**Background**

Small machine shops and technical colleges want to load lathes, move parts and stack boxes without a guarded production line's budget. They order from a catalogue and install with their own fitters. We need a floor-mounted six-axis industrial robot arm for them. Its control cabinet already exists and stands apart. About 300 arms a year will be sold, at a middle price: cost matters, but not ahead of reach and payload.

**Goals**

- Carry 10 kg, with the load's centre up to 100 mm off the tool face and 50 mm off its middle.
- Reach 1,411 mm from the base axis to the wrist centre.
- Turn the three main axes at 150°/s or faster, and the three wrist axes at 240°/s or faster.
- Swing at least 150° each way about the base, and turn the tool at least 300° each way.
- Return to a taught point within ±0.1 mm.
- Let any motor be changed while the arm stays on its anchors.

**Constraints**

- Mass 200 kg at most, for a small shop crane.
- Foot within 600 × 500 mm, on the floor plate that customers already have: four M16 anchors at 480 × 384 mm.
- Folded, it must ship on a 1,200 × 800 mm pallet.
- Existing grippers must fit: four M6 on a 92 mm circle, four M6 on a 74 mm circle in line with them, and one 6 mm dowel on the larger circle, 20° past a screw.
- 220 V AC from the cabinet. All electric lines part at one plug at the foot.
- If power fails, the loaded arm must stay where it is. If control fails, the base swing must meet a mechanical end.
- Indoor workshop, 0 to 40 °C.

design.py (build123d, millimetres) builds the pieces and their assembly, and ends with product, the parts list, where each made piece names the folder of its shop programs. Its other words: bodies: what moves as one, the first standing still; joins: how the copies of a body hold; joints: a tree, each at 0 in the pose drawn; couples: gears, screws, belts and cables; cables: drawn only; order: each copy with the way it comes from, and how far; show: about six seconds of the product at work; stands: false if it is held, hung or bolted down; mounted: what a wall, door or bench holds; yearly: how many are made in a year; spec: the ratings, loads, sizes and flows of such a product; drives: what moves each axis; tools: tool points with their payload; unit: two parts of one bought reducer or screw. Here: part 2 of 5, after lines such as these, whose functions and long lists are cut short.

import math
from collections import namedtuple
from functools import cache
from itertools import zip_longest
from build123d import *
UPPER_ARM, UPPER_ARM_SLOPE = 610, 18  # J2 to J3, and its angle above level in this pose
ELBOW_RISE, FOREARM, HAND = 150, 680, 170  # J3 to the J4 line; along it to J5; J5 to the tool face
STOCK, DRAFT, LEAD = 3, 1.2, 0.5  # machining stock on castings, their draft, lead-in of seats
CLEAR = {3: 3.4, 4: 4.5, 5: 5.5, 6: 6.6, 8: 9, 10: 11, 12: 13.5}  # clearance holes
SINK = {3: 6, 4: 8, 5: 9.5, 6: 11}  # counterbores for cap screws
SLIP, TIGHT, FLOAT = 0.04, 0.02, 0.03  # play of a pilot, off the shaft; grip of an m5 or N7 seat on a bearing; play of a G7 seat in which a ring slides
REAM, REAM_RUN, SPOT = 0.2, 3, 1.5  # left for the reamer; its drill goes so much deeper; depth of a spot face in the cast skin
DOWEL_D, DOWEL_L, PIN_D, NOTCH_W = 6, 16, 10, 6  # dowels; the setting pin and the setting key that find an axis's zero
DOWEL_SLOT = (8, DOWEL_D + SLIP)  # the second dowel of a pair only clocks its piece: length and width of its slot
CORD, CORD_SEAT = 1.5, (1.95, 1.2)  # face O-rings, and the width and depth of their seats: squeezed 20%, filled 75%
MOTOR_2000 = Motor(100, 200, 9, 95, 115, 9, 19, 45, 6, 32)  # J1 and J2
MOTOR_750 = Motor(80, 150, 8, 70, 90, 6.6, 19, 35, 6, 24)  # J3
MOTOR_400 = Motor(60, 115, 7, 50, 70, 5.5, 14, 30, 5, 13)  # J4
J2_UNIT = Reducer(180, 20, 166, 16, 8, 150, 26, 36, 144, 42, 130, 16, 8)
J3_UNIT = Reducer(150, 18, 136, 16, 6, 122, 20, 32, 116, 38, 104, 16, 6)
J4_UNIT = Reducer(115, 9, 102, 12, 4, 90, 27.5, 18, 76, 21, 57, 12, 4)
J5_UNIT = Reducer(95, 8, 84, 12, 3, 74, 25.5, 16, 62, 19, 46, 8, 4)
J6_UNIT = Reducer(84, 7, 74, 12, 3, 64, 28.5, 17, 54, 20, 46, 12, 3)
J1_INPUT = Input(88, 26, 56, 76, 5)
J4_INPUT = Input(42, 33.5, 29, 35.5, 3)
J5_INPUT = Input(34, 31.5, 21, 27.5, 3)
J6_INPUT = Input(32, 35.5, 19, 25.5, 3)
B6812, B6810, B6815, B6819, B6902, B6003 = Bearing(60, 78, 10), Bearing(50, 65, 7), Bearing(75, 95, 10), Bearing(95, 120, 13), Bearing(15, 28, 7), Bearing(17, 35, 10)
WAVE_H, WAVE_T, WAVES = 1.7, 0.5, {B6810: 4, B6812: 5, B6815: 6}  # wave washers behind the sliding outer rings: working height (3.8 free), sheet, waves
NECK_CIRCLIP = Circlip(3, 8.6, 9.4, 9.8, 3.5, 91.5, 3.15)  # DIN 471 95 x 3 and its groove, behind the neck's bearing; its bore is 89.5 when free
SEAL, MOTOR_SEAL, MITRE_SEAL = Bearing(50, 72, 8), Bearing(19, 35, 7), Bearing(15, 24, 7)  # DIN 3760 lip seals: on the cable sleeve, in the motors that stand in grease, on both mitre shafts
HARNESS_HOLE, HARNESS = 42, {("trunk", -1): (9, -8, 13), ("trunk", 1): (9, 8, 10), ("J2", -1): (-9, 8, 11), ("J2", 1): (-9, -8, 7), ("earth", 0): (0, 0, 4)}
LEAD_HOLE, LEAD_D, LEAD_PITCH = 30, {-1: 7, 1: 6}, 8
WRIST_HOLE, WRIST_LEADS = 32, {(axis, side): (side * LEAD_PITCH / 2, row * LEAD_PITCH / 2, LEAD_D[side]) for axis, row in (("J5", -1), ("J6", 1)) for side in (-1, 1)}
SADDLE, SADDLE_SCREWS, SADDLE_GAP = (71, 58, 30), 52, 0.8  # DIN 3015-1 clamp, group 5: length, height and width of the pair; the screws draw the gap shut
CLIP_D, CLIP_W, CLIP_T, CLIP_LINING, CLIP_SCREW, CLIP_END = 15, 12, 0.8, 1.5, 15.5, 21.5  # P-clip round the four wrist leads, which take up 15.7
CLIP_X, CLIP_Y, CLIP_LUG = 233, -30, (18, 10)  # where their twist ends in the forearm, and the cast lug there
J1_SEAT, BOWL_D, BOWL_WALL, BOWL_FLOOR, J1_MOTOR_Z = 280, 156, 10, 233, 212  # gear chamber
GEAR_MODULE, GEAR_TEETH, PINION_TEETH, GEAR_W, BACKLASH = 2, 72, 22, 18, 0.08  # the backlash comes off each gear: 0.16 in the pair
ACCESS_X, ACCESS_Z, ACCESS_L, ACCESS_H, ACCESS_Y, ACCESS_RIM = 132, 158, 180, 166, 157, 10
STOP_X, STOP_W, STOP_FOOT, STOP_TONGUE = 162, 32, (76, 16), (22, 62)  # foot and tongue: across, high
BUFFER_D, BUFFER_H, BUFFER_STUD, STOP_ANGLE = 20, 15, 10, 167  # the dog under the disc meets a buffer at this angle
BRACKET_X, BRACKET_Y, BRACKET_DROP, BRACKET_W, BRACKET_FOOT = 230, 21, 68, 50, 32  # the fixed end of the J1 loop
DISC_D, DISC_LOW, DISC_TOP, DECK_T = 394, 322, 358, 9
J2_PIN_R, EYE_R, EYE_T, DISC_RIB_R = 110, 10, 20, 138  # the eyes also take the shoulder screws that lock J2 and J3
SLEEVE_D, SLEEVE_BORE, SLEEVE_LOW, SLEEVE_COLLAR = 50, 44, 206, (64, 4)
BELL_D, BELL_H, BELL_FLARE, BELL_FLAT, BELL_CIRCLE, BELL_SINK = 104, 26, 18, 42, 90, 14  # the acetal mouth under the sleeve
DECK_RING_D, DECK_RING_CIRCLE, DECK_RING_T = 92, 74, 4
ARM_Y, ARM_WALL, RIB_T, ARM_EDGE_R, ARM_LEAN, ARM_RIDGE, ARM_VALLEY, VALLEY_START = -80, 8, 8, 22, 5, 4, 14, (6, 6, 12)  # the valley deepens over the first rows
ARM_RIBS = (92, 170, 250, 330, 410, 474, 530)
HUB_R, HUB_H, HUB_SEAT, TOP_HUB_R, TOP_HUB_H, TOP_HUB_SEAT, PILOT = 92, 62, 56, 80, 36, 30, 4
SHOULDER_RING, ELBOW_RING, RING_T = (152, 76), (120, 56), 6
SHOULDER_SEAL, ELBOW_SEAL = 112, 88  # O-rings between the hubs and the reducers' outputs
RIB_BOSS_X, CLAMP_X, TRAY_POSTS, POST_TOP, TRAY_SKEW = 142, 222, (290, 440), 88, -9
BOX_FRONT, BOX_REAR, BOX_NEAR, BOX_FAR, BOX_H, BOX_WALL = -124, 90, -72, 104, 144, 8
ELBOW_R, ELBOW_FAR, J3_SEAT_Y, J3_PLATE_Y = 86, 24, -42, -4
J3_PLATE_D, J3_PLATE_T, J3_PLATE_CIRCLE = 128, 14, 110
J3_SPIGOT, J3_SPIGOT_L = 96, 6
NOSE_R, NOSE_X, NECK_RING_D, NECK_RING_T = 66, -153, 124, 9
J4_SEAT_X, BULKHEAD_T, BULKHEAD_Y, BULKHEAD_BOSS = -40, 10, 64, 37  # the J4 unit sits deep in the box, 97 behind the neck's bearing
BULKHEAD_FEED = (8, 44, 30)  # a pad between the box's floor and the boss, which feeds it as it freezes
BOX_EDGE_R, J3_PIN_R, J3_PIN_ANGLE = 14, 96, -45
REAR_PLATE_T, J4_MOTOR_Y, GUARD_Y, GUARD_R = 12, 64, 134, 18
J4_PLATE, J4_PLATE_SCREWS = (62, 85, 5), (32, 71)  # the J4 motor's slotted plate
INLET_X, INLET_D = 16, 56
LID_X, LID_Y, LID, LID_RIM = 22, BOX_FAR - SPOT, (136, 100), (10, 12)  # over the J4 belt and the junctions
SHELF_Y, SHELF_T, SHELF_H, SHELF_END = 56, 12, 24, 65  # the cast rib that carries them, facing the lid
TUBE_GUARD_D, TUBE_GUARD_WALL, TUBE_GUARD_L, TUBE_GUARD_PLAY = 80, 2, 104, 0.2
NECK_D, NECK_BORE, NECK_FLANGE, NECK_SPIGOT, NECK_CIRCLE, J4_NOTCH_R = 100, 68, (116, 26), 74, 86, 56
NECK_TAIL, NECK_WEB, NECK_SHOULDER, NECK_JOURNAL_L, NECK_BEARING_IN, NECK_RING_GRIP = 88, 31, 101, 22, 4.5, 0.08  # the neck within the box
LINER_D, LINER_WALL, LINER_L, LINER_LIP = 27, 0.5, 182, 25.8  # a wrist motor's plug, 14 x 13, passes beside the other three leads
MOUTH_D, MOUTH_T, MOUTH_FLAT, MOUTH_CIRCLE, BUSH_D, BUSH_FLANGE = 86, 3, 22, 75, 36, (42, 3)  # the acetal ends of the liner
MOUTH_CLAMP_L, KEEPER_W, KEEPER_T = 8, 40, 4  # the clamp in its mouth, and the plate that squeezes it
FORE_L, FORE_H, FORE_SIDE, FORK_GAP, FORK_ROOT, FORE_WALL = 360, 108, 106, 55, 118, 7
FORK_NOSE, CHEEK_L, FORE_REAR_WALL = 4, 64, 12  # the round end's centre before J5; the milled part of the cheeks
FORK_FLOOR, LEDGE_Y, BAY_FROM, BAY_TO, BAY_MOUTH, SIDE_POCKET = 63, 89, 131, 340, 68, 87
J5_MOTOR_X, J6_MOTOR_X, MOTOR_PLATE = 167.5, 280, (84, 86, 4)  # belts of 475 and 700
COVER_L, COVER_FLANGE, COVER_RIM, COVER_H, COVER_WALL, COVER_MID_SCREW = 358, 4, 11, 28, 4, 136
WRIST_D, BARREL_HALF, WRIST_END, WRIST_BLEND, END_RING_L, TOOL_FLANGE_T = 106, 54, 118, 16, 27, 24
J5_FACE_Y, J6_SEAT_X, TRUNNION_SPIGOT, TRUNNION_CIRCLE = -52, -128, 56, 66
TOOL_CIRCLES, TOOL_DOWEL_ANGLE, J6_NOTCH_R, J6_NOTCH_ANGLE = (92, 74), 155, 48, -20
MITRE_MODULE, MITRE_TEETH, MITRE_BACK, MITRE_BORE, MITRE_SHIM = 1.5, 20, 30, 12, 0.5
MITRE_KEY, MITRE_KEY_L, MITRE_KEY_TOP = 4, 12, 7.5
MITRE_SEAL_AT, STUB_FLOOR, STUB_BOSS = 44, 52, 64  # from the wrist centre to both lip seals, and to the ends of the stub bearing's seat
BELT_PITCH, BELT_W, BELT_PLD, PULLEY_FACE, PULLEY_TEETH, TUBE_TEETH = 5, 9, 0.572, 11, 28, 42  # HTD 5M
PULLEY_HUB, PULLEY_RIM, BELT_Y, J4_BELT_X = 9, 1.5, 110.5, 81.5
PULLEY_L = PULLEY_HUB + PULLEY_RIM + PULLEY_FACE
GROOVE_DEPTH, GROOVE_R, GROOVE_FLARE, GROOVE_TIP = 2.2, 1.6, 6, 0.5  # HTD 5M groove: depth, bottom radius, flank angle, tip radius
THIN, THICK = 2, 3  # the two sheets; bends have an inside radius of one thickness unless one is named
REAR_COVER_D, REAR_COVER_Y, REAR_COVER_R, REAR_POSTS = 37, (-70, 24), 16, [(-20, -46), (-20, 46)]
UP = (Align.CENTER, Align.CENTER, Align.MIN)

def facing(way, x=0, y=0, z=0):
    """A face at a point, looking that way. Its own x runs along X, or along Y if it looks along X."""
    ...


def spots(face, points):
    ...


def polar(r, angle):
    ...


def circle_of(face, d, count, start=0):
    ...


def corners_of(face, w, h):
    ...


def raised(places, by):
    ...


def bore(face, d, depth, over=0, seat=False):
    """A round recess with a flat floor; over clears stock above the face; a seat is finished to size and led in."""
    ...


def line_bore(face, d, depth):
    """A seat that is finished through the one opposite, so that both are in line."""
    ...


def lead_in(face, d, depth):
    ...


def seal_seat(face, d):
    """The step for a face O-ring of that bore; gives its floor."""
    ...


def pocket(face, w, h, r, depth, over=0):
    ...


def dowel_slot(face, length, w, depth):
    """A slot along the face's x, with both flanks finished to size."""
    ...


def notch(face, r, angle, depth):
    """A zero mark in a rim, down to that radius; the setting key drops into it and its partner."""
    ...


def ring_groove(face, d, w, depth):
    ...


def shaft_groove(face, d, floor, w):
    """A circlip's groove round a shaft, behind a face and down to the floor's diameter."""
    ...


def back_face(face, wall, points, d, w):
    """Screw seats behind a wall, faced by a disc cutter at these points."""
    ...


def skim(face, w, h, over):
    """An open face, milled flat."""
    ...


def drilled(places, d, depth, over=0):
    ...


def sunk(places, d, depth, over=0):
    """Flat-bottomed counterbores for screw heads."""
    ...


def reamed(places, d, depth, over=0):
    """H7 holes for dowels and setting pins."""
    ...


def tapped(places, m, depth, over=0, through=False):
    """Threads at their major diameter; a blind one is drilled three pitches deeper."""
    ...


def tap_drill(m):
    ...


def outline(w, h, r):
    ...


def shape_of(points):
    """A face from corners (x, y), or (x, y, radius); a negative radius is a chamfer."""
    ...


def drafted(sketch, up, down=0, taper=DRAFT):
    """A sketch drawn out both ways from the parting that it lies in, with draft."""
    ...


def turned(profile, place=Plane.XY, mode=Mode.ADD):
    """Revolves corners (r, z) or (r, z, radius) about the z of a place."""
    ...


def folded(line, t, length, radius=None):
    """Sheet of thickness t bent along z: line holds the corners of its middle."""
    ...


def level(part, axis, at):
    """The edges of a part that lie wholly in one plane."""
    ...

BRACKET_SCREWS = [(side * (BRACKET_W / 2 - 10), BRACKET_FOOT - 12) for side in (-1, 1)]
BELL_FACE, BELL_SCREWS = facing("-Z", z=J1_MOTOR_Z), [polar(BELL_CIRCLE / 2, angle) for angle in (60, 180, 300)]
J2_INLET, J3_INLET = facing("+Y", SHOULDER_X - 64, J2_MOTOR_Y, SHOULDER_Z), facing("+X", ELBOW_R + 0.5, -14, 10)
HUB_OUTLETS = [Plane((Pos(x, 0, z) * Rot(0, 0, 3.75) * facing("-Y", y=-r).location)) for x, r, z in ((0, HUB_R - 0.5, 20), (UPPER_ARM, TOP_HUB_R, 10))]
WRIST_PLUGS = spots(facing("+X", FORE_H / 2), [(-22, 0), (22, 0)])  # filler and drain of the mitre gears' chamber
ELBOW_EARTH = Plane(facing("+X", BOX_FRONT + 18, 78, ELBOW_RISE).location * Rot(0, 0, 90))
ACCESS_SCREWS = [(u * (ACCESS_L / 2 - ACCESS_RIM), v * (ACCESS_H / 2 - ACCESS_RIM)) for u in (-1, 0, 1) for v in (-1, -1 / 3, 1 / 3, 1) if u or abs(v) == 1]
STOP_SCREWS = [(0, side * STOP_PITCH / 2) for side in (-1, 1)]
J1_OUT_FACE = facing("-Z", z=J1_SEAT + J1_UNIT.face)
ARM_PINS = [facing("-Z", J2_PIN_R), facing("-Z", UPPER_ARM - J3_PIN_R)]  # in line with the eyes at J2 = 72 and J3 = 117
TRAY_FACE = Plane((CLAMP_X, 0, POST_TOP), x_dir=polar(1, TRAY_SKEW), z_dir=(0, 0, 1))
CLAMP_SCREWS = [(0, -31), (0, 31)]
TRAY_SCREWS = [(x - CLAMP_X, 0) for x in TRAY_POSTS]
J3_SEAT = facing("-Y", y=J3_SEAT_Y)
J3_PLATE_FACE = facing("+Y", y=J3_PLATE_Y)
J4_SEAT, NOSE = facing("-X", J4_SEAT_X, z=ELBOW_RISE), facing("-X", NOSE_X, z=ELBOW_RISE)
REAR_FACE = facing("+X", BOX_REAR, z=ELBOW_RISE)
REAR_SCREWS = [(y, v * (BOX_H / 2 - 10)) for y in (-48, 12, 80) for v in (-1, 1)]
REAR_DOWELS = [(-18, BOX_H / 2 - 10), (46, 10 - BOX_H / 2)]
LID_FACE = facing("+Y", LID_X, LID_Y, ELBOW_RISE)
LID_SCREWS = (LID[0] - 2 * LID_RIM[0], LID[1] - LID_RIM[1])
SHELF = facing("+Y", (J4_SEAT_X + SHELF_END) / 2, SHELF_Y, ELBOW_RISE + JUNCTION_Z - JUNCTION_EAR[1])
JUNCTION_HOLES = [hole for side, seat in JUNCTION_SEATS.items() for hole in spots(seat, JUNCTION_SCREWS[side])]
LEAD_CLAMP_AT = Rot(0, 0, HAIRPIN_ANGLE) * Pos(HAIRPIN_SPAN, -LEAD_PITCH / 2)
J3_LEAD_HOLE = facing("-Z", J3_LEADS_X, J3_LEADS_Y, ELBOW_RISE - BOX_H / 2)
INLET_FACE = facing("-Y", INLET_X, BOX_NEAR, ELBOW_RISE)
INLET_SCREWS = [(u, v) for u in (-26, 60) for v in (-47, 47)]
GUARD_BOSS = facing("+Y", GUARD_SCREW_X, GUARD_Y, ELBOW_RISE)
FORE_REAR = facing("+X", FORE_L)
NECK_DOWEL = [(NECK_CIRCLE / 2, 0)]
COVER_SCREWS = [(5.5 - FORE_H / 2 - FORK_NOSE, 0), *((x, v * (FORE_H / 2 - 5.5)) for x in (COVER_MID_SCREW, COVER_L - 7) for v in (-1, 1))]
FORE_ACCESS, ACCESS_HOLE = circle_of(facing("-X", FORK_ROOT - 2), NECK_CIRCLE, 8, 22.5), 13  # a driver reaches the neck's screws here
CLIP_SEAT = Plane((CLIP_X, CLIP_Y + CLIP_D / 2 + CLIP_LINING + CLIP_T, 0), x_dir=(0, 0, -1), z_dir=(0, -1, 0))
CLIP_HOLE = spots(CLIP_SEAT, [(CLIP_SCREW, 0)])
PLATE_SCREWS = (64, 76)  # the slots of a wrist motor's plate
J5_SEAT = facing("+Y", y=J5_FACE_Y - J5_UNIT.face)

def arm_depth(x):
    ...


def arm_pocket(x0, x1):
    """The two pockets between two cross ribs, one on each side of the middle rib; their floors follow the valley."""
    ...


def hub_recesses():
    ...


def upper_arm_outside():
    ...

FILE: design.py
@cache
def upper_arm_casting():
    with BuildPart() as arm:
        add(upper_arm_outside())
        add([*(arm_pocket(x0, x1) for x0, x1 in zip(ARM_RIBS, ARM_RIBS[1:])), *hub_recesses()], mode=Mode.SUBTRACT)
        high = arm_depth(RIB_BOSS_X) - ARM_VALLEY - 4
        turned([(0, 0), (9, 0), (11, high), (0, high)], Plane((RIB_BOSS_X, 0, 0)))
        for pin, rib in zip(ARM_PINS, (ARM_RIBS[0], ARM_RIBS[-1])):  # bosses for the setting pins
            x = pin.origin.X
            extrude(Pos((x + rib) / 2, 0) * outline(abs(x - rib) + 20, 20, 9.5), amount=arm_depth(rib) - ARM_VALLEY - 4, taper=-2)
    return arm.part


def make_upper_arm():
    with BuildPart() as arm:
        add(upper_arm_casting())
        for x, r, back, seat, unit, ring, seal in ((0, HUB_R, 0, HUB_SEAT, J2_UNIT, SHOULDER_RING, SHOULDER_SEAL), (UPPER_ARM, TOP_HUB_R, -PILOT, TOP_HUB_SEAT, J3_UNIT, ELBOW_RING, ELBOW_SEAL)):
            inner, outer = facing("-Z", x, z=back), facing("+Z", x, z=seat)
            bore(inner, 2 * r + 16, 0, STOCK)
            bore(inner, unit.out, PILOT, seat=True)
            seal_seat(inner.offset(-PILOT), seal)
            bore(outer, ring[0] + 2, 0, 28)
            drilled(circle_of(inner.offset(-PILOT), unit.out_circle, unit.out_count, 7.5), CLEAR[unit.out_screw], seat - back - PILOT)
        tapped([facing("-Z", RIB_BOSS_X)], 6, 16)  # left open
        reamed(ARM_PINS, PIN_D, 25)
        tapped(raised(ARM_PINS, -25 - REAM_RUN), 8, 10)  # for the shoulder screws that lock J2 and J3
        drilled(HUB_OUTLETS, tap_drill(8), 44, 2)
        tapped(HUB_OUTLETS, 8, 14, 2)
        for post in (TRAY_FACE, *spots(TRAY_FACE, TRAY_SCREWS)):
            bore(post, 84 if post is TRAY_FACE else 28, 0, 3)
        tapped(spots(TRAY_FACE, CLAMP_SCREWS + TRAY_SCREWS), 5, 9)
    return arm.part


@cache
def elbow_outside():
    low, top, front, rear = ELBOW_RISE - BOX_H / 2 - 1, ELBOW_RISE + BOX_H / 2 + 1, BOX_FRONT - 1, BOX_REAR + STOCK + 1
    with BuildSketch(Plane.XZ) as side:  # the box, and the cheek that runs down from it round J3
        Circle(ELBOW_R + 1)
        add(shape_of([polar(ELBOW_R + 1, 215), polar(ELBOW_R + 1, -2), (BOX_REAR - 1, low), (rear, low), (rear, top), (front, top, 5), (front, 25, 50)]))
    with BuildPart() as elbow:
        drafted(side.sketch.face(), -BOX_NEAR + 2, ELBOW_FAR, 1)
        extrude(-(Plane.XZ * shape_of([(front, low), (rear, low), (rear, top), (front, top, 5)])), amount=BOX_FAR, taper=1)
        with BuildSketch(Plane.YZ.offset(BOX_FRONT + 2)):  # cove under the overhanging box
            add(shape_of([(ELBOW_FAR - 2, low + 3), (ELBOW_FAR - 2, low - 56), (ELBOW_FAR + 58, low + 3)]))
            with Locations((ELBOW_FAR + 60, low - 58)):
                Circle(60.3, mode=Mode.SUBTRACT)
        extrude(amount=14)
        with BuildSketch(facing("+X", front - 1, BOX_NEAR - 2 + BOX_EDGE_R, top - 1 - BOX_EDGE_R)):  # the rounded upper edge
            Rectangle(BOX_EDGE_R + 2, BOX_EDGE_R + 2, align=(Align.MAX, Align.MIN))
            Circle(BOX_EDGE_R + 0.2, mode=Mode.SUBTRACT)
        extrude(amount=rear - front + 2, mode=Mode.SUBTRACT)
        corner = polar(J3_PIN_R + (EYE_R - 1) * math.sqrt(2), J3_PIN_ANGLE)
        extrude(facing("-Y", y=BOX_NEAR - 2) * shape_of([(*corner, EYE_R - 1), (corner[0], -25), (25, corner[1])]), amount=-EYE_T)  # eye for the setting pin of J3
        turned([(0, NOSE_X - BOX_FRONT - 4), (NOSE_R + 4, NOSE_X - BOX_FRONT - 4), (NOSE_R - 1, STOCK + 1), (0, STOCK + 1)], NOSE)
        for way in ("+Y", "-Y"):  # draft on the nose's stock
            extrude(facing(way, NOSE_X - STOCK - 11, z=ELBOW_RISE) * outline(20.4, 2 * NOSE_R + 20, 1), amount=NOSE_R + 5, taper=-DRAFT, mode=Mode.SUBTRACT)
        cup, spigot, plate = J3_UNIT.flange / 2 - 2, J3_UNIT.body / 2 - STOCK, J3_PLATE_D / 2 - 1
        turned([(0, BOX_NEAR - 3), (cup + 1, BOX_NEAR - 3), (cup, J3_SEAT_Y - STOCK, 3), (spigot + 1, J3_SEAT_Y - STOCK), (spigot, -23, 3), (45, -23), (44, 0),
                (plate - 1, 0), (plate + 3, ELBOW_FAR + 1), (0, ELBOW_FAR + 1)], facing("+Y"), Mode.SUBTRACT)
        turned([(0, BOX_FAR - GUARD_Y - 2), (12, BOX_FAR - GUARD_Y - 2), (9, 2), (0, 2)], GUARD_BOSS)
    return elbow.part


def elbow_bulkhead():
    """The J4 unit's wall across the box, its boss, and the junctions' shelf; the leads pass on its far side."""
    with BuildPart() as wall:
        with Locations((J4_SEAT_X - STOCK, BULKHEAD_Y, ELBOW_RISE + BOX_H / 2)):
            Box(BULKHEAD_T + STOCK, BULKHEAD_Y - BOX_NEAR, ELBOW_RISE + BOX_H / 2, align=(Align.MIN, Align.MAX, Align.MAX))
        fillet(level(wall, Axis.Y, BULKHEAD_Y).filter_by(Axis.Z), 3)
        turned([(0, 0), (J4_UNIT.flange / 2 + 2, 0), (TUBE_GUARD_D / 2 + 11, -BULKHEAD_BOSS, 3), (0, -BULKHEAD_BOSS)], J4_SEAT)
        extrude(facing("+X", J4_SEAT_X + BULKHEAD_T, z=ELBOW_RISE - BOX_H / 2 + BULKHEAD_FEED[2] / 2) * outline(*BULKHEAD_FEED[1:], 3), amount=BULKHEAD_FEED[0])
        extrude(SHELF.offset(2) * outline(SHELF_END - J4_SEAT_X, SHELF_H, 5), amount=-SHELF_T - 2)
    return wall.part


@cache
def elbow_room():
    """The core of the box: open at the rear between two flanges, and through the nose."""
    middle, w, h = (BOX_NEAR + BOX_FAR) / 2, BOX_FAR - BOX_NEAR - 2 * BOX_WALL, BOX_H - 2 * BOX_WALL
    with BuildPart() as cheeks:  # the corners between the box and the J3 housing
        with BuildSketch(facing("-Y", y=ELBOW_FAR - 10)) as corner:
            add(shape_of([(BOX_FRONT + 13, 10), (J4_SEAT_X + 6, 10), (J4_SEAT_X + 6, ELBOW_RISE), (BOX_FRONT + 13, ELBOW_RISE)]))
            Circle(ELBOW_R - 1, mode=Mode.SUBTRACT)
            fillet(corner.vertices(), 7)
        extrude(amount=ELBOW_FAR - BOX_NEAR - 22)
    with BuildPart() as room:
        extrude(facing("+X", BOX_FRONT + 12, middle, ELBOW_RISE) * outline(w, h, 10), amount=BOX_REAR - BOX_FRONT - 30)
        fillet(level(room, Axis.X, BOX_FRONT + 12), 4)
        extrude(facing("+X", 0, middle, ELBOW_RISE) * outline(w - 1, h - 22, 10), amount=BOX_REAR + 40)
        add(cheeks.part)
        add(elbow_bulkhead(), mode=Mode.SUBTRACT)
        fillet(level(room, Axis.X, J4_SEAT_X + BULKHEAD_T).filter_by(lambda edge: abs((edge @ 0.5).Z - ELBOW_RISE) > h / 2 - 4 or (edge @ 0.5).Y < middle - w / 2 + 2), 3)
        turned([(0, 0), (7, 0), (9, -7), (0, -7)], ELBOW_EARTH, Mode.SUBTRACT)
        guard, unit, nose = (d / 2 - STOCK for d in (TUBE_GUARD_D, J4_UNIT.body, B6819.outer))
        turned([(0, -46), (guard, -46), (guard, 2 - J4_UNIT.low), (unit, 2 - J4_UNIT.low), (unit, 20), (0, 20)], J4_SEAT)
        turned([(0, -50), (nose, -50), (nose, 36), (0, 36)], NOSE)
    return room.part


@cache
def elbow_casting():
    with BuildPart() as elbow:
        add(elbow_outside())
        add(elbow_room(), mode=Mode.SUBTRACT)
    return elbow.part


def make_elbow_housing():
    with BuildPart() as elbow:
        add(elbow_casting())
        skim(facing("-Y", -15, BOX_NEAR, 70), 240, 330, 3)
        bore(facing("-Y", y=BOX_NEAR), J3_UNIT.flange + 2, J3_SEAT_Y - BOX_NEAR)
        bore(J3_SEAT, J3_UNIT.body, J3_UNIT.low + 2, seat=True)
        bore(J3_SEAT.offset(-J3_UNIT.low - 2), J3_SPIGOT, 2 - J3_SEAT_Y - J3_UNIT.low, seat=True)  # in line with the reducer's seat
        tapped(circle_of(J3_SEAT, J3_UNIT.circle, J3_UNIT.count, 11.25), 6, 14)
        reamed(spots(facing("-Y", y=BOX_NEAR), [polar(J3_PIN_R, J3_PIN_ANGLE)]), PIN_D, EYE_T)
        bore(INLET_FACE, INLET_D, BOX_WALL + 1)
        tapped(spots(INLET_FACE, INLET_SCREWS), 5, BOX_WALL + 1, through=True)
        bore(J3_PLATE_FACE.offset(8), J3_PLATE_D + 6, 0, ELBOW_FAR)
        bore(J3_PLATE_FACE.offset(8), J3_PLATE_D + 1, 8)
        lead_in(seal_seat(J3_PLATE_FACE, J3_SPIGOT), J3_SPIGOT, J3_SPIGOT_L)
        drilled([J3_INLET], tap_drill(8), 60, 2)
        tapped([J3_INLET], 8, 14, 2)
        tapped(circle_of(J3_PLATE_FACE, J3_PLATE_CIRCLE, 4), 6, 10.5)
        bore(GUARD_BOSS, 24, 0, 3)
        tapped([GUARD_BOSS], 5, 10)
        pocket(LID_FACE, LID[0] + 16, LID[1] + 6, 11, 0, SPOT)
        pocket(LID_FACE, LID[0] - 2 * LID_RIM[0], LID[1] - 2 * LID_RIM[1], 12, BOX_WALL)  # a hand reaches the J4 belt and the junctions here
        tapped(corners_of(LID_FACE, *LID_SCREWS), 4, BOX_WALL, through=True)
        drilled([J3_LEAD_HOLE], LEAD_HOLE, BOX_WALL + 1, 1)
        pocket(spots(SHELF, [(10, -2)])[0], SHELF_END - J4_SEAT_X - 8, SHELF_H + 14, 11, 0, 3)
        tapped(JUNCTION_HOLES, 4, 7.5)
        tapped([ELBOW_EARTH], 5, 10)
        bore(NOSE, 2 * NOSE_R + 8, 0, STOCK + 2)
        bore(NOSE, B6819.outer + FLOAT, BOX_FRONT + 16 - NOSE_X, seat=True)  # in line with the unit's seat, which is cut through it
        notch(NOSE, J4_NOTCH_R, 90, NECK_BEARING_IN - 0.5)  # zero of J4
        bore(J4_SEAT, J4_UNIT.flange + 2, 0, STOCK)
        bore(J4_SEAT, J4_UNIT.body, J4_UNIT.low + 1, seat=True)
        bore(J4_SEAT.offset(-J4_UNIT.low - 1), TUBE_GUARD_D + TUBE_GUARD_PLAY, BULKHEAD_BOSS - J4_UNIT.low)
        tapped(circle_of(J4_SEAT, J4_UNIT.circle, J4_UNIT.count, 15), 4, 12.5)
        skim(facing("+X", BOX_REAR, (BOX_NEAR + BOX_FAR) / 2, ELBOW_RISE), 190, 160, STOCK + 2)
        tapped(spots(REAR_FACE, REAR_SCREWS), 5, 11)
        reamed(spots(REAR_FACE, REAR_DOWELS), DOWEL_D, DOWEL_L / 2)
    return elbow.part


def forearm_side(inset=0, length=FORE_L):
    """The forearm from the side: round at the wrist, square at the rear."""
    r = FORE_H / 2 - inset
    with BuildSketch() as side, Locations((-FORK_NOSE, 0)):
        Circle(r)
        Rectangle(length + FORK_NOSE, 2 * r, align=(Align.MIN, Align.CENTER))
    return side.face()


@cache
def forearm_outside():
    lean, wide, half = FORE_H / 2 * math.tan(math.radians(DRAFT)), FORE_SIDE + 2, FORE_H / 2
    with BuildPart() as forearm:
        drafted(Pos((FORE_L - 80) / 2 + 1.5, 0) * outline(FORE_L + 83, 2 * (wide + lean), 2), half + 1, half + 1)
        extrude(Plane.XZ * forearm_side(length=FORE_L + 10), amount=wide + 5, both=True, mode=Mode.INTERSECT)
        for way in ("+Z", "-Z"):  # the fork's gap, with stock on its cheeks where the wrist turns
            extrude(facing(way, 0) * outline(2 * FORK_ROOT - 20, 2 * (FORK_GAP - STOCK), 5), amount=half + 1, taper=-DRAFT, mode=Mode.SUBTRACT)
            extrude(facing(way, (CHEEK_L + FORK_ROOT) / 2) * outline(FORK_ROOT - CHEEK_L, 2 * FORK_GAP + 1, 2), amount=half + 1, taper=-DRAFT, mode=Mode.SUBTRACT)
    return forearm.part

@cache
def forearm_room():
    """One core: the motor bay, its two mouths, and the belt pockets in both sides."""
    front, back, floor = CLIP_SEAT.origin.Y - 2, CLIP_SEAT.origin.Y + CLIP_LUG[1], -FORE_H / 2  # the P-clip's lug stands between the ways to the neck's two lowest screws, and leans over one
    lug = shape_of([(front, 3, 4), (back, 3, 4), (back, -21, 4), (3, -33, 6), (3, floor), (-8, floor), (-8, -35, 5), (front, -25, 4)])
    with BuildPart() as room:
        with Locations(((FORK_ROOT + 9 + FORE_L - FORE_REAR_WALL) / 2, 0, 0)):
            Box(FORE_L - FORK_ROOT - 9 - FORE_REAR_WALL, 2 * LEDGE_Y - 24, FORE_H - 2 * FORE_WALL)
        fillet(room.edges(), 2.2)
        extrude(facing("+Y", (BAY_FROM + BAY_TO) / 2) * outline(BAY_TO - BAY_FROM, BAY_MOUTH, 8), amount=FORE_SIDE, both=True)
        extrude(facing("+X", CLIP_X) * lug, amount=CLIP_LUG[0] / 2, both=True, mode=Mode.SUBTRACT)
        for way, side in (("+Y", 1), ("-Y", -1)):
            extrude(facing(way, (BAY_TO + 4) / 2, side * (LEDGE_Y + 2)) * outline(BAY_TO + 4, SIDE_POCKET - 9, 8), amount=30)
            extrude(facing(way, (FORK_ROOT + 56) / 2, side * FORK_FLOOR) * outline(FORK_ROOT - 56, SIDE_POCKET - 10, 8), amount=40)
            turned([(0, 0), (41, 0, 3), (41, 50), (0, 50)], facing(way, y=side * (FORK_FLOOR + STOCK)))
    return room.part


@cache
def forearm_casting():
    with BuildPart() as forearm:
        add(forearm_outside())
        add(forearm_room(), mode=Mode.SUBTRACT)
    return forearm.part


def make_forearm():
    near_floor, far_floor, cheek = facing("-Y", y=-FORK_FLOOR), facing("+Y", y=FORK_FLOOR), FORK_FLOOR - FORK_GAP
    with BuildPart() as forearm:
        add(forearm_casting())
        for way, side in (("+Z", 1), ("-Z", -1)):  # the cheeks are milled from above and from below
            pocket(facing(way, z=side * FORE_H / 2), 2 * CHEEK_L + 24, 2 * FORK_GAP, 11, FORE_H / 2 + 0.5)
        pocket(facing("-Z", y=FORK_GAP, z=-FORE_H / 2), NOTCH_W, 2 * cheek, NOTCH_W / 2 - 0.01, 3)  # zero of J5
        for way, side, motor_x in (("-Y", -1, J5_MOTOR_X), ("+Y", 1, J6_MOTOR_X)):
            face = facing(way, y=side * FORE_SIDE)
            skim(facing(way, (FORE_L - FORE_H / 2) / 2, side * FORE_SIDE), FORE_L + 70, FORE_H + 4, STOCK + 1)
            bore(face, B6815.outer + FLOAT if side > 0 else J5_UNIT.flange + 1, FORE_SIDE - FORK_FLOOR, seat=side > 0)
            pocket(facing(way, motor_x, side * FORE_SIDE), MOTOR_PLATE[0] + 10, SIDE_POCKET, 7, FORE_SIDE - LEDGE_Y)
            tapped(corners_of(facing(way, motor_x, side * LEDGE_Y), *PLATE_SCREWS), 4, 8)
            tapped(spots(face, COVER_SCREWS), 4, 9)
        bore(spots(CLIP_SEAT, [(CLIP_END / 2, 0)])[0], CLIP_END + 14, 0, 2)
        tapped(CLIP_HOLE, 5, CLIP_LUG[1], through=True)
        bore(near_floor, J5_UNIT.body - 0.5, cheek + 1)
        lead_in(near_floor, J5_UNIT.body, cheek)
        bore(far_floor, B6815.outer - 7, cheek + 1)
        line_bore(facing("+Y", y=-FORK_GAP), J5_UNIT.body, cheek + 1)
        tapped(circle_of(near_floor, J5_UNIT.circle, J5_UNIT.count, 15), 3, cheek, through=True)
        skim(FORE_REAR, 2 * FORE_SIDE + 12, FORE_H + 4, STOCK + 1)
        bore(FORE_REAR, NECK_SPIGOT, FORE_REAR_WALL + 1, seat=True)
        back_face(FORE_REAR, FORE_REAR_WALL - SPOT, [polar(30, 22.5 + 45 * k) for k in range(8)], 40, 4)
        drilled(circle_of(FORE_REAR, NECK_CIRCLE, 8, 22.5), CLEAR[6], FORE_REAR_WALL)
        reamed(spots(FORE_REAR, NECK_DOWEL), DOWEL_D, FORE_REAR_WALL + 1)
        drilled(FORE_ACCESS, ACCESS_HOLE, 12)
    return forearm.part


def cover_crown(wall=0):
    with BuildPart() as crown:
        low = -3 if wall else COVER_FLANGE - 0.5
        inset = COVER_RIM + wall + (low - COVER_FLANGE) * math.tan(math.radians(16))
        plan = forearm_side(inset, COVER_L - inset - 3)
        extrude(Plane.XY.offset(low) * plan.fillet_2d(16 - wall, plan.vertices().group_by(Axis.X)[-1]), amount=COVER_H - wall - low, taper=16)
        fillet(level(crown, Axis.Z, COVER_H - wall), 9 - wall)
    return crown.part


@cache
def side_cover_casting():
    plan = forearm_side(length=COVER_L)
    with BuildPart() as cover:
        extrude(Plane.XY.offset(-2) * plan.fillet_2d(4, plan.vertices().group_by(Axis.X)[-1]), amount=COVER_FLANGE + 2, taper=3)
        add(cover_crown())
        fillet(level(cover, Axis.Z, COVER_FLANGE).filter_by(lambda e: abs(e.center().Y) < FORE_H / 2 - 5 and 5 - FORE_H / 2 - FORK_NOSE < e.center().X < COVER_L - 5 and e.length > 10), 2)
        add(cover_crown(COVER_WALL), mode=Mode.SUBTRACT)
    return cover.part


def make_side_cover():
    with BuildPart() as cover:
        add(side_cover_casting())
        skim(facing("-Z", (COVER_L - FORE_H / 2) / 2), COVER_L + 70, FORE_H + 4, 2)
        drilled(spots(facing("-Z"), COVER_SCREWS), CLEAR[4], COVER_FLANGE)
    return cover.part


@cache
def wrist_outside():
    with BuildPart() as drafts:  # on the stock of its three faces
        drafted(Pos(-STOCK, 0) * outline(2 * WRIST_END + 0.4, 2 * (BARREL_HALF + STOCK) + 0.4, 1), FORE_H, FORE_H)
    with BuildPart() as wrist:
        turned([(0, -BARREL_HALF - 26), (FORE_H / 2, -BARREL_HALF - 26), (FORE_H / 2, BARREL_HALF + 26), (0, BARREL_HALF + 26)], facing("+Y"))
        turned([(0, 0), (WRIST_D / 2, 0), (WRIST_D / 2, WRIST_END + 5), (0, WRIST_END + 5)], facing("-X"))
        fillet(wrist.edges().filter_by(GeomType.BSPLINE), WRIST_BLEND)
        add(drafts.part, mode=Mode.INTERSECT)
    return wrist.part


@cache
def wrist_room():
    """The core: a chamber for the mitre gears and one for the J6 unit, with prints to the side and the front."""
    with BuildPart() as room:
        turned([(0, -40), (41, -40, 5), (41, 36, 5), (25, 36), (25, BARREL_HALF + 25), (0, BARREL_HALF + 25)], facing("+Y"))
        turned([(0, 0), (8, 0), (8, STUB_FLOOR + 2), (14.5, STUB_FLOOR + 2), (14.5, STUB_BOSS), (24, STUB_BOSS, 2), (27, 56, 3), (43, 56, 8), (43, 98, 5), (29, 98), (29, WRIST_END + 30), (0, WRIST_END + 30)], facing("-X"))
    return room.part


@cache
def wrist_body_casting():
    with BuildPart() as wrist:
        add(wrist_outside())
        add(wrist_room(), mode=Mode.SUBTRACT)
    return wrist.part


def make_wrist_body():
    near, far, end = facing("-Y", y=-BARREL_HALF), facing("+Y", y=BARREL_HALF), facing("-X", -WRIST_END)
    with BuildPart() as wrist:
        add(wrist_body_casting())
        for face in (near, far, end):
            bore(face, FORE_H + 2 * WRIST_BLEND + 4, 0, 4)
        bore(near, J5_UNIT.out, BARREL_HALF + J5_FACE_Y, seat=True)
        drilled(circle_of(facing("-Y", y=J5_FACE_Y), J5_UNIT.out_circle, J5_UNIT.out_count), CLEAR[J5_UNIT.out_screw], 12)
        bore(seal_seat(far, TRUNNION_SPIGOT), TRUNNION_SPIGOT, 18, seat=True)
        bore(facing("+Y", y=-40), TRUNNION_SPIGOT - 1, 2)  # seat of the J5 screws' heads
        tapped(circle_of(far, TRUNNION_CIRCLE, 6), 4, 11)
        notch(far, FORE_H / 2 - 5, 90, 10)  # zero of J5
        tapped(WRIST_PLUGS, 8, 14, through=True)
        bore(end, J6_UNIT.body, 21, seat=True)
        bore(facing("-X", -STUB_BOSS), B6003.outer + FLOAT, STUB_BOSS - STUB_FLOOR, seat=True)
        bore(facing("-X", -STUB_FLOOR), MITRE_SEAL.outer, STUB_FLOOR - MITRE_SEAL_AT, seat=True)
        bore(facing("-X", -MITRE_SEAL_AT), MITRE_SEAL.outer - 4, 6)
        tapped(circle_of(end, J6_UNIT.circle, J6_UNIT.count, 15), 3, 10)
    return wrist.part


# ================================================================ turned and milled pieces
def gear_outline(teeth):
    """Involute teeth at 20 degrees, the first one on +x."""
    pitch = GEAR_MODULE * teeth / 2
    base, root, tip = pitch * math.cos(math.radians(20)), pitch - 1.25 * GEAR_MODULE, pitch + GEAR_MODULE

    def half(r):
        a = math.acos(min(base / r, 1))
        return math.degrees((math.pi * GEAR_MODULE - 2 * BACKLASH) / 4 / pitch + math.tan(math.radians(20)) - math.radians(20) - math.tan(a) + a)

    low = max(base, root)
    middle, edges = (low + tip) / 2, []
    for k in range(teeth):
        at = 360 * k / teeth
        for side in (-1, 1):
            edges.append(Edge.make_three_point_arc(*(polar(r, at + side * half(r)) for r in (low, middle, tip))))
            if low > root:
                edges.append(Edge.make_line(polar(root, at + side * half(low)), polar(low, at + side * half(low))))
        edges.append(Edge.make_line(polar(tip, at - half(tip)), polar(tip, at + half(tip))))
        edges.append(Edge.make_line(polar(root, at + half(low)), polar(root, at + 360 / teeth - half(low))))
    return Wire(edges)


def hobbed(teeth, low, high):
    gaps = Face(Wire.make_circle(GEAR_MODULE * (teeth + 4) / 2), [gear_outline(teeth)])
    extrude(Plane.XY.offset(low) * gaps, amount=high - low, dir=(0, 0, 1), mode=Mode.SUBTRACT)


def keyway(motor, low, high):
    """DIN 6885 keyway toward +x for that motor's shaft."""
    with Locations((0, 0, low)):
        Box(key_top(motor) + 0.3, motor.key, high - low, align=(Align.MIN, Align.CENTER, Align.MIN), mode=Mode.SUBTRACT)


def key_top(motor):
    return (motor.shaft + motor.key - 1) / 2


def pulley_radius(teeth):
    return round(teeth * BELT_PITCH / (2 * math.pi) - BELT_PLD, 2)


def grooved(face, teeth):
    """HTD 5M grooves, milled from the pulley's open face, the first one on its +x."""
    r, (run, rise) = pulley_radius(teeth), polar(1, GROOVE_FLARE)
    apex = r - GROOVE_DEPTH + GROOVE_R - GROOVE_R / rise  # where a groove's flanks would meet
    mouth = (r + 1 - apex) * rise / run
    with BuildSketch() as pulley:
        Circle(r)
        with PolarLocations(0, teeth):
            add(shape_of([(apex, 0, GROOVE_R), (r + 1, -mouth), (r + 1, mouth)]), mode=Mode.SUBTRACT)
        fillet(pulley.vertices().filter_by(lambda v: math.hypot(v.X, v.Y) > r - 0.01), GROOVE_TIP)
    extrude(face * Face(Wire.make_circle(r + 1), [pulley.wire()]), amount=PULLEY_FACE, dir=-face.z_dir, mode=Mode.SUBTRACT)


def make_cable_sleeve():
    inner, outer, collar, t = SLEEVE_BORE / 2, (SLEEVE_D - SLIP) / 2, SLEEVE_COLLAR[0] / 2, SLEEVE_COLLAR[1]
    low, top = SLEEVE_LOW - J1_OUT_FACE.origin.Z, DISC_TOP - J1_OUT_FACE.origin.Z
    with BuildPart() as sleeve:
        turned([(inner, low, -1), (outer, low, -1), (outer, 0), (collar, 0), (collar, t), (outer, t), (outer, top, -LEAD), (inner, top)])
    return sleeve.part


def make_sleeve_mouth():
    """Hangs under the gear chamber, z downward. It is narrower than the sleeve, so the harness leans on its flare and never on steel."""
    lip, recess, floor, face = HARNESS_HOLE / 2, SLEEVE_D / 2 + 1.5, J1_MOTOR_Z - SLEEVE_LOW + 1, facing("+Z", z=BELL_H)
    with BuildPart() as mouth:
        turned([(recess, 0, -1), (BELL_D / 2, 0, -LEAD), (BELL_D / 2, BELL_H, -1), (lip, BELL_H, BELL_FLARE), (lip, floor, -LEAD), (recess, floor)])
        pocket(facing("+Z", BELL_FLAT + 15, z=BELL_H), 30, BELL_D, 11, BELL_H + 0.3)  # clear of the J1 motor
        sunk(spots(face, BELL_SCREWS), SINK[4], BELL_SINK)
        drilled(spots(face, BELL_SCREWS), CLEAR[4], BELL_H)
    return mouth.part


def make_deck_ring():
    with BuildPart() as ring:
        turned([(HARNESS_HOLE / 2, 0), (DECK_RING_D / 2, 0), (DECK_RING_D / 2, DECK_RING_T, -1), (HARNESS_HOLE / 2, DECK_RING_T, -1)])
        drilled(circle_of(facing("+Z", z=DECK_RING_T), DECK_RING_CIRCLE, 6), CLEAR[5], DECK_RING_T)
    return ring.part


GEAR_Z, GEAR_SINK = J1_SEAT - J1_INPUT.end - GEAR_W, 5.5


def make_centre_gear():
    tip, inner, seat, step = GEAR_MODULE * (GEAR_TEETH + 2) / 2, SLEEVE_D / 2 + 2, (B6812.bore + TIGHT) / 2, BOWL_FLOOR + WAVE_H - GEAR_Z
    pilot, top = (J1_INPUT.d + SLIP) / 2, GEAR_W + 3
    with BuildPart() as gear:
        turned([(inner, step - B6812.width), (seat, step - B6812.width, -LEAD), (seat, step), (seat + 2.5, step), (seat + 2.5, 0), (tip, 0), (tip, GEAR_W),
                (pilot + 7, GEAR_W), (pilot + 7, top), (pilot, top, -LEAD), (pilot, GEAR_W), (inner, GEAR_W)])
        places = circle_of(facing("-Z"), J1_INPUT.circle, 6)
        sunk(places, SINK[5], GEAR_SINK)
        drilled(places, CLEAR[5], GEAR_W)
        hobbed(GEAR_TEETH, 0, GEAR_W)
    return gear.part


PINION_HUB, PINION_L = 18, GEAR_W + 20


def make_pinion():
    tip, inner = GEAR_MODULE * (PINION_TEETH + 2) / 2, MOTOR_2000.shaft / 2
    with BuildPart() as pinion:
        turned([(inner, 0, -LEAD), (PINION_HUB, 0, -LEAD), (PINION_HUB, PINION_HUB), (tip, PINION_HUB), (tip, PINION_L), (inner, PINION_L, -LEAD)])
        tapped([facing("+X", PINION_HUB, z=PINION_HUB / 2)], 6, PINION_HUB - inner + 1, through=True)
        keyway(MOTOR_2000, 0, PINION_L)
        hobbed(PINION_TEETH, PINION_HUB, PINION_L)
    return pinion.part


def bolt_ring(size, unit):
    with BuildPart() as ring:
        turned([(size[1] / 2, 0), (size[0] / 2, 0, -LEAD), (size[0] / 2, RING_T, -LEAD), (size[1] / 2, RING_T, -LEAD)])
        drilled(circle_of(facing("+Z", z=RING_T), unit.out_circle, unit.out_count), CLEAR[unit.out_screw], RING_T)
    return ring.part


def make_shoulder_ring():
    return bolt_ring(SHOULDER_RING, J2_UNIT)


def make_elbow_ring():
    return bolt_ring(ELBOW_RING, J3_UNIT)


def make_j3_motor_plate():
    top, inner, outer, spigot = facing("+Z", z=J3_PLATE_T), MOTOR_750.pilot / 2, J3_PLATE_D / 2, (J3_SPIGOT - 2 * SLIP) / 2
    seal, floor = inner + CORD_SEAT[0], J3_PLATE_T - CORD_SEAT[1]
    with BuildPart() as plate:
        turned([(inner, -J3_SPIGOT_L), (spigot, -J3_SPIGOT_L, -LEAD), (spigot, 0), (outer, 0, -LEAD), (outer, J3_PLATE_T, -LEAD), (seal, J3_PLATE_T), (seal, floor), (inner, floor, -LEAD)])
        sunk(circle_of(top, J3_PLATE_CIRCLE, 4), SINK[6], 6.5)
        drilled(circle_of(top, J3_PLATE_CIRCLE, 4), CLEAR[6], J3_PLATE_T)
        tapped(circle_of(top, MOTOR_750.circle, 4, 45), 6, 9.5)  # blind, since there is grease behind
    return plate.part


def make_neck_ring():
    """Shrunk on the neck with its notch down; it shields the bearing, 1 mm before the nose."""
    inner = NECK_SHOULDER / 2
    with BuildPart() as ring:
        turned([(inner, 0, -LEAD), (NECK_RING_D / 2, 0, -LEAD), (NECK_RING_D / 2, NECK_RING_T, -1.5), (inner, NECK_RING_T, -LEAD)])
        notch(facing("-Z"), J4_NOTCH_R, -90, 4)  # zero of J4
    return ring.part


NECK_X = J4_SEAT_X - J4_UNIT.face + 2
NECK_L, NECK_RING_Z = FOREARM - FORE_L + NECK_X, NECK_X - NOSE_X + 1
NECK_BEARING_Z = NECK_X - NOSE_X - NECK_BEARING_IN - B6819.width


def make_neck():
    """Its tail reaches back through the nose's bearing to the J4 output."""
    flange, spigot, pilot, bush, recess = NECK_FLANGE[0] / 2, (NECK_SPIGOT - SLIP) / 2, J4_UNIT.out / 2, BUSH_D / 2, 2 + BUSH_FLANGE[1]
    tail, journal, shoulder = NECK_TAIL / 2, (B6819.bore + TIGHT) / 2, (NECK_SHOULDER + NECK_RING_GRIP) / 2
    stop, back = NECK_BEARING_Z + B6819.width, NECK_RING_Z + NECK_RING_T
    with BuildPart() as neck:
        turned([(bush, recess, -LEAD), (BUSH_FLANGE[0] / 2 + 0.5, recess), (BUSH_FLANGE[0] / 2 + 0.5, 2), (pilot, 2), (pilot, 0, -LEAD), (tail, 0, -1), (tail, stop - NECK_JOURNAL_L),
                (journal, stop - NECK_JOURNAL_L, -LEAD), (journal, stop), (shoulder, stop, -LEAD), (shoulder, back), (flange, back, -1), (flange, back + NECK_FLANGE[1], -2), (NECK_D / 2, back + NECK_FLANGE[1]),
                (NECK_D / 2, NECK_L, -LEAD), (spigot, NECK_L), (spigot, NECK_L + 4, -LEAD), (NECK_BORE / 2, NECK_L + 4, 2), (NECK_BORE / 2, NECK_WEB), (bush, NECK_WEB)])
        shaft_groove(facing("+Z", z=NECK_BEARING_Z), B6819.bore, NECK_CIRCLIP.groove, NECK_CIRCLIP.slot)
        drilled(circle_of(facing("-Z", z=2), J4_UNIT.out_circle, J4_UNIT.out_count, 15), CLEAR[4], NECK_WEB - 2)
        tapped(circle_of(facing("+Z", z=NECK_L), NECK_CIRCLE, 8, 22.5), 6, 15)
        reamed(spots(facing("+Z", z=NECK_L), NECK_DOWEL), DOWEL_D, DOWEL_L / 2)
    return neck.part


def make_liner():  # it stands still between its mouth and its bush
    with BuildPart() as liner:
        Cylinder(LINER_D / 2, LINER_L, align=UP)
        Hole(LINER_D / 2 - LINER_WALL)
    return liner.part


LINER_END = BOX_REAR + REAR_PLATE_T + MOUTH_T - MOUTH_CLAMP_L - 2
MOUTH_SCREWS = [(0, side * MOUTH_CIRCLE / 2) for side in (-1, 1)]


def make_liner_mouth():  # z = 0 on the rear plate
    seat, lip, spigot, end = LINER_D / 2 - 0.05, LINER_LIP / 2, (B6810.outer - 5) / 2 - 0.1, LINER_END - BOX_REAR - REAR_PLATE_T
    cup, floor = WRIST_HOLE / 2, MOUTH_T - MOUTH_CLAMP_L
    with BuildPart() as mouth:
        turned([(seat, end - 14, -1), (cup + 3, end - 14, -LEAD), (cup + 3, -3), (spigot, -3, -LEAD), (spigot, 0), (MOUTH_D / 2, 0), (MOUTH_D / 2, MOUTH_T, -LEAD),
                (cup, MOUTH_T, -LEAD), (cup, floor), (lip, floor, -LEAD), (lip, end), (seat, end)])
        pocket(facing("+Z", MOUTH_FLAT + 15, z=MOUTH_T), 30, MOUTH_D + 20, 7, MOUTH_T + 4)  # clear of the cover's wall
        drilled(spots(facing("+Z", z=MOUTH_T), MOUTH_SCREWS), CLEAR[4], MOUTH_T)
    return mouth.part


def make_liner_bush():  # z = 0 on the J4 output; it turns with the neck
    inner, lip, outer, flange, floor = LINER_D / 2 + 0.15, LINER_LIP / 2, BUSH_D / 2 + 0.04, BUSH_FLANGE[0] / 2, LINER_L - LINER_END + NECK_X - 2 + 0.5
    with BuildPart() as bush:
        turned([(inner, 0, -1), (flange, 0, -LEAD), (flange, BUSH_FLANGE[1]), (outer, BUSH_FLANGE[1]), (outer, floor + 5, -LEAD), (lip, floor + 5, 4), (lip, floor), (inner, floor)])
    return bush.part


def make_tube_guard():  # keeps the leads off the drive tube and its pulley
    with BuildPart() as guard:
        Cylinder(TUBE_GUARD_D / 2, TUBE_GUARD_L, align=UP)
        Hole(TUBE_GUARD_D / 2 - TUBE_GUARD_WALL)
        pocket(facing("+Z", 33, z=TUBE_GUARD_L), 40, TUBE_GUARD_D + 14, 7, 19)  # the belt leaves here
    return guard.part


TUBE_X, TUBE_BORE, TUBE_WEB = J4_SEAT_X + J4_INPUT.end, 43, 6


def make_drive_tube():
    outer, teeth, pilot, hole = B6810.bore / 2, pulley_radius(TUBE_TEETH), (J4_INPUT.d + SLIP) / 2, J4_INPUT.bore / 2
    top, seat = J4_BELT_X + PULLEY_FACE / 2 - TUBE_X, BOX_REAR - TUBE_X
    rim, end = top - PULLEY_FACE, seat + B6810.width
    with BuildPart() as tube:
        turned([(hole, 0), (pilot, 0), (pilot, -3, -LEAD), (outer, -3, -LEAD), (outer, rim - PULLEY_RIM), (teeth + 2.5, rim - PULLEY_RIM), (teeth + 2.5, rim), (teeth, rim), (teeth, top),
                (outer + 2, top), (outer + 2, seat), (outer + TIGHT / 2, seat), (outer + TIGHT / 2, end, -LEAD), (TUBE_BORE / 2, end), (TUBE_BORE / 2, TUBE_WEB), (hole, TUBE_WEB)])
        drilled(circle_of(facing("-Z"), J4_INPUT.circle, 6), CLEAR[3], TUBE_WEB)
        grooved(facing("+Z", z=top), TUBE_TEETH)
    return tube.part


def make_pulley():
    inner, hub, teeth = MOTOR_400.shaft / 2, MOTOR_400.shaft, pulley_radius(PULLEY_TEETH)
    with BuildPart() as pulley:
        turned([(inner, 0, -LEAD), (hub, 0, -LEAD), (hub, PULLEY_HUB), (teeth + 2.3, PULLEY_HUB), (teeth + 2.3, PULLEY_HUB + PULLEY_RIM), (teeth, PULLEY_HUB + PULLEY_RIM),
                (teeth, PULLEY_L), (inner, PULLEY_L, -LEAD)])
        grooved(facing("+Z", z=PULLEY_L), PULLEY_TEETH)
        tapped([facing("+X", hub, z=PULLEY_HUB / 2)], 4, hub - inner + 1, through=True)
        keyway(MOTOR_400, 0, PULLEY_L)
    return pulley.part


J5_INPUT_Y = J5_SEAT.origin.Y - J5_INPUT.end
J5_PULLEY_T = BELT_Y + PULLEY_FACE / 2 + 2 * PULLEY_RIM + J5_INPUT_Y


def make_reducer_pulley():  # its spigot closes the reducer's bore
    spigot, hub, teeth, rim = (J5_INPUT.bore - SLIP) / 2, J5_INPUT.d / 2, pulley_radius(PULLEY_TEETH), J5_PULLEY_T - 2 * PULLEY_RIM
    with BuildPart() as pulley:
        turned([(0, -3), (spigot, -3, -LEAD), (spigot, 0), (hub, 0), (hub, rim - PULLEY_FACE), (teeth, rim - PULLEY_FACE), (teeth, rim), (teeth + 2.3, rim), (teeth + 2.3, J5_PULLEY_T), (0, J5_PULLEY_T)])
        drilled(circle_of(facing("-Z"), J5_INPUT.circle, 6), CLEAR[3], J5_PULLEY_T)
        grooved(facing("-Z", z=rim - PULLEY_FACE), PULLEY_TEETH)
    return pulley.part


FORK_BEARING_Y = FORK_FLOOR + WAVE_H
TRUNNION_IN, TRUNNION_COLLAR, TRUNNION_OUT = 36, 80, BELT_Y - PULLEY_FACE / 2 - 1


def make_trunnion():  # z is the distance from the wrist centre
    seat, spigot, journal, collar = (B6902.outer - TIGHT) / 2, (TRUNNION_SPIGOT - SLIP) / 2, (B6815.bore + TIGHT) / 2, FORK_BEARING_Y + B6815.width
    seal, floor = MITRE_SEAL.outer / 2, MITRE_SEAL_AT + MITRE_SEAL.width
    with BuildPart() as trunnion:
        turned([(seat, TRUNNION_IN, -LEAD), (spigot, TRUNNION_IN, -LEAD), (spigot, BARREL_HALF), (journal, BARREL_HALF, -LEAD), (journal, collar), (journal + 2.5, collar),
                (journal + 2.5, TRUNNION_COLLAR), (20, TRUNNION_COLLAR), (20, TRUNNION_OUT, -LEAD), (seat, TRUNNION_OUT, -LEAD), (seat, TRUNNION_OUT - B6902.width),
                (seal - 1.5, TRUNNION_OUT - B6902.width), (seal - 1.5, floor), (seal, floor), (seal, TRUNNION_IN + B6902.width, -LEAD), (seat, TRUNNION_IN + B6902.width)])
        drilled(circle_of(facing("+Z", z=TRUNNION_COLLAR), TRUNNION_CIRCLE, 6), CLEAR[4], TRUNNION_COLLAR - BARREL_HALF)
    return trunnion.part


MITRE_SCREW, MITRE_SHAFT_END, MITRE_SHOULDER = MITRE_BACK - 5, 14, MITRE_BACK + MITRE_SHIM
MITRE_KEY_SEAT = facing("+X", MITRE_KEY_TOP - MITRE_KEY, z=(MITRE_SHAFT_END + MITRE_BACK) / 2)
CROSS_END, CROSS_KEY = TRUNNION_OUT + 1 + PULLEY_L, 16
CROSS_KEY_SEAT = facing("+X", key_top(MOTOR_400) - MOTOR_400.key, z=CROSS_END - CROSS_KEY / 2 - 1.5)


def key_seat(floor, w, length):
    pocket(floor, w, length, w / 2 - 0.01, 0, 0.6 * w + 0.3)


def make_cross_shaft():  # z is the distance from the wrist centre
    gear, journal, pulley = (MITRE_BORE - 0.02) / 2, B6902.bore / 2, (MOTOR_400.shaft - 0.02) / 2
    with BuildPart() as shaft:
        turned([(0, MITRE_SHAFT_END), (gear, MITRE_SHAFT_END, -LEAD), (gear, MITRE_SHOULDER), (journal + 1.5, MITRE_SHOULDER), (journal + 1.5, TRUNNION_IN), (journal, TRUNNION_IN),
                (journal, TRUNNION_OUT + 0.3), (pulley, TRUNNION_OUT + 0.9), (pulley, CROSS_END, -LEAD), (0, CROSS_END)])
        key_seat(MITRE_KEY_SEAT, MITRE_KEY, MITRE_KEY_L)
        key_seat(CROSS_KEY_SEAT, MOTOR_400.key, CROSS_KEY)
    return shaft.part


STUB_FLANGE, STUB_BEARING = -J6_SEAT_X - J6_INPUT.end, STUB_FLOOR + 1  # the bearing's outer ring floats


def make_stub_shaft():  # z is the distance from the wrist centre
    gear, track, journal, pilot = (MITRE_BORE - 0.02) / 2, MITRE_SEAL.bore / 2, (B6003.bore + TIGHT / 2) / 2, (J6_INPUT.d + SLIP) / 2
    with BuildPart() as shaft:
        turned([(0, MITRE_SHAFT_END), (gear, MITRE_SHAFT_END, -LEAD), (gear, MITRE_SHOULDER), (track - LEAD, MITRE_SHOULDER), (track, MITRE_SHOULDER + 2), (track, STUB_FLOOR),
                (journal, STUB_FLOOR, -LEAD), (journal, STUB_BEARING + B6003.width), (journal + 1, STUB_BEARING + B6003.width),
                (journal + 1, STUB_FLANGE - 6), (pilot + 3, STUB_FLANGE - 6), (pilot + 3, STUB_FLANGE + 3), (pilot, STUB_FLANGE + 3, -LEAD), (pilot, STUB_FLANGE), (0, STUB_FLANGE)])
        drilled(circle_of(facing("+Z", z=STUB_FLANGE), J6_INPUT.circle, 6), CLEAR[3], 6)
        key_seat(MITRE_KEY_SEAT, MITRE_KEY, MITRE_KEY_L)
    return shaft.part


def make_end_ring():
    seat, cup, inner = -J6_SEAT_X - WRIST_END, J6_UNIT.flange / 2 + 0.5, J6_UNIT.body / 2
    with BuildPart() as ring:
        turned([(inner, 0, -LEAD), (WRIST_D / 2, 0, -LEAD), (WRIST_D / 2, END_RING_L, -1), (cup, END_RING_L, -LEAD), (cup, seat), (inner, seat, -LEAD)])
        drilled(circle_of(facing("+Z", z=seat), J6_UNIT.circle, J6_UNIT.count, 15), CLEAR[3], seat)
        notch(facing("+Z", z=END_RING_L), J6_NOTCH_R, J6_NOTCH_ANGLE, 22)  # zero of J6
    return ring.part


TOOL_SINK = 4
TOOL_SCREWS = [polar(J6_UNIT.out_circle / 2, 90 * k + side * 15) for k in range(4) for side in (-1, 1)]


def make_tool_flange():
    face, pilot = facing("+Z", z=TOOL_FLANGE_T), J6_UNIT.out / 2
    with BuildPart() as flange:
        turned([(0, 2), (pilot, 2), (pilot, 0, -LEAD), (WRIST_D / 2, 0, -1), (WRIST_D / 2, TOOL_FLANGE_T, -1), (0, TOOL_FLANGE_T)])
        sunk(spots(face, TOOL_SCREWS), SINK[3], TOOL_SINK)
        drilled(spots(face, TOOL_SCREWS), CLEAR[3], TOOL_FLANGE_T - 2)
        for d in TOOL_CIRCLES:
            tapped(circle_of(face, d, 4, 45), 6, 12)
        reamed(spots(face, [polar(TOOL_CIRCLES[0] / 2, TOOL_DOWEL_ANGLE)]), DOWEL_D, DOWEL_L / 2)  # clocks the tool
        notch(face, J6_NOTCH_R, J6_NOTCH_ANGLE, TOOL_FLANGE_T + 0.3)  # zero of J6
    return flange.part


REAR_PLATE = (BOX_FAR - BOX_NEAR - 4, BOX_H - 4, REAR_PLATE_T)
REAR_PLATE_Y = (BOX_NEAR + BOX_FAR) / 2

def make_rear_plate():
    front, back, motor_face = facing("-Z"), facing("+Z", z=REAR_PLATE_T), facing("+Z", J4_MOTOR_Y, z=REAR_PLATE_T)
    with BuildPart() as plate:
        extrude(Pos(REAR_PLATE_Y, 0) * outline(*REAR_PLATE[:2], 12), amount=REAR_PLATE_T)
        bore(front, B6810.outer + FLOAT, B6810.width + WAVE_H, seat=True)
        ring_groove(front, TUBE_GUARD_D + 2 * TUBE_GUARD_PLAY, 4, 3)
        bore(back, B6810.outer - 5, REAR_PLATE_T - B6810.width)
        bore(motor_face, MOTOR_400.pilot, REAR_PLATE_T + 0.5)  # the pulley passes
        bore(Plane(LEAD_CLAMP_AT).offset(REAR_PLATE_T), LEAD_HOLE, REAR_PLATE_T + 0.5)
        tapped(corners_of(motor_face, *J4_PLATE_SCREWS), 4, REAR_PLATE_T, through=True)
        tapped(spots(back, MOUTH_SCREWS), 4, 6)
        sunk(spots(back, REAR_SCREWS), SINK[5], 5.5)
        drilled(spots(back, REAR_SCREWS), CLEAR[5], REAR_PLATE_T)
        locates, clocks = spots(back, REAR_DOWELS)
        reamed([locates], DOWEL_D, REAR_PLATE_T + 1)
        dowel_slot(Plane(clocks.origin, x_dir=clocks.origin - locates.origin, z_dir=back.z_dir), *DOWEL_SLOT, REAR_PLATE_T + 0.5)  # it points at the round hole
        tapped(spots(back, REAR_POSTS), 5, REAR_PLATE_T, through=True)
    return plate.part


BUFFER_SEATS = [facing(way, side * STOP_TONGUE[0] / 2, STOP_TONGUE[1] - BUFFER_D / 2 - 0.5, STOP_W / 2) for way, side in (("-X", -1), ("+X", 1))]


def make_stop_block():
    """Lying on its side, y up. The buffers take a slow overrun; at full speed (430 J) the tongue bends 10 mm at 44 kN, and the block is renewed:
    unscrewed through the base's access opening, it lifts out of its pocket, slides round under the disc and drops off the front of the base."""
    (foot, foot_h), (tongue, high) = STOP_FOOT, STOP_TONGUE
    w, h = (foot - tongue) / 2 + 9, high - foot_h + 9
    with BuildPart() as block:
        extrude(Pos(0, high / 2) * outline(foot, high, 2), amount=STOP_W)
        for side in (-1, 1):
            pocket(facing("+Z", side * (tongue + w) / 2, foot_h + h / 2, STOP_W), w, h, 8.5, STOP_W + 0.5)
        tapped([facing("-Y", v, 0, STOP_W / 2) for _, v in STOP_SCREWS], 12, foot_h, through=True)
        tapped(BUFFER_SEATS[1:], 6, tongue, through=True)
    return block.part


# ================================================================ sheet metal
def flat(face, t, holes=(), d=0):
    with BuildPart() as plate:
        extrude(face, amount=t)
        if holes:
            drilled(spots(facing("+Z", z=t), holes), d, t)
    return plate.part


def make_access_plate():
    return flat(outline(ACCESS_L, ACCESS_H, 5), THICK, ACCESS_SCREWS, CLEAR[5])


BRACKET_SEATS = [facing("+Y", v, THICK, BRACKET_W / 2 + u) for u, v in BRACKET_SCREWS]


def saddle_screws(x):
    return [facing("-X", x, BRACKET_DROP + side * SADDLE_SCREWS / 2, BRACKET_W / 2) for side in (-1, 1)]


def make_harness_bracket():  # y is downward
    with BuildPart() as bracket:
        folded([(BRACKET_FOOT, THICK / 2), (THICK / 2, THICK / 2), (THICK / 2, BRACKET_DROP + SADDLE[0] / 2)], THICK, BRACKET_W)
        drilled(BRACKET_SEATS, CLEAR[5], THICK)
        drilled(saddle_screws(0), CLEAR[6], THICK)
    return bracket.part
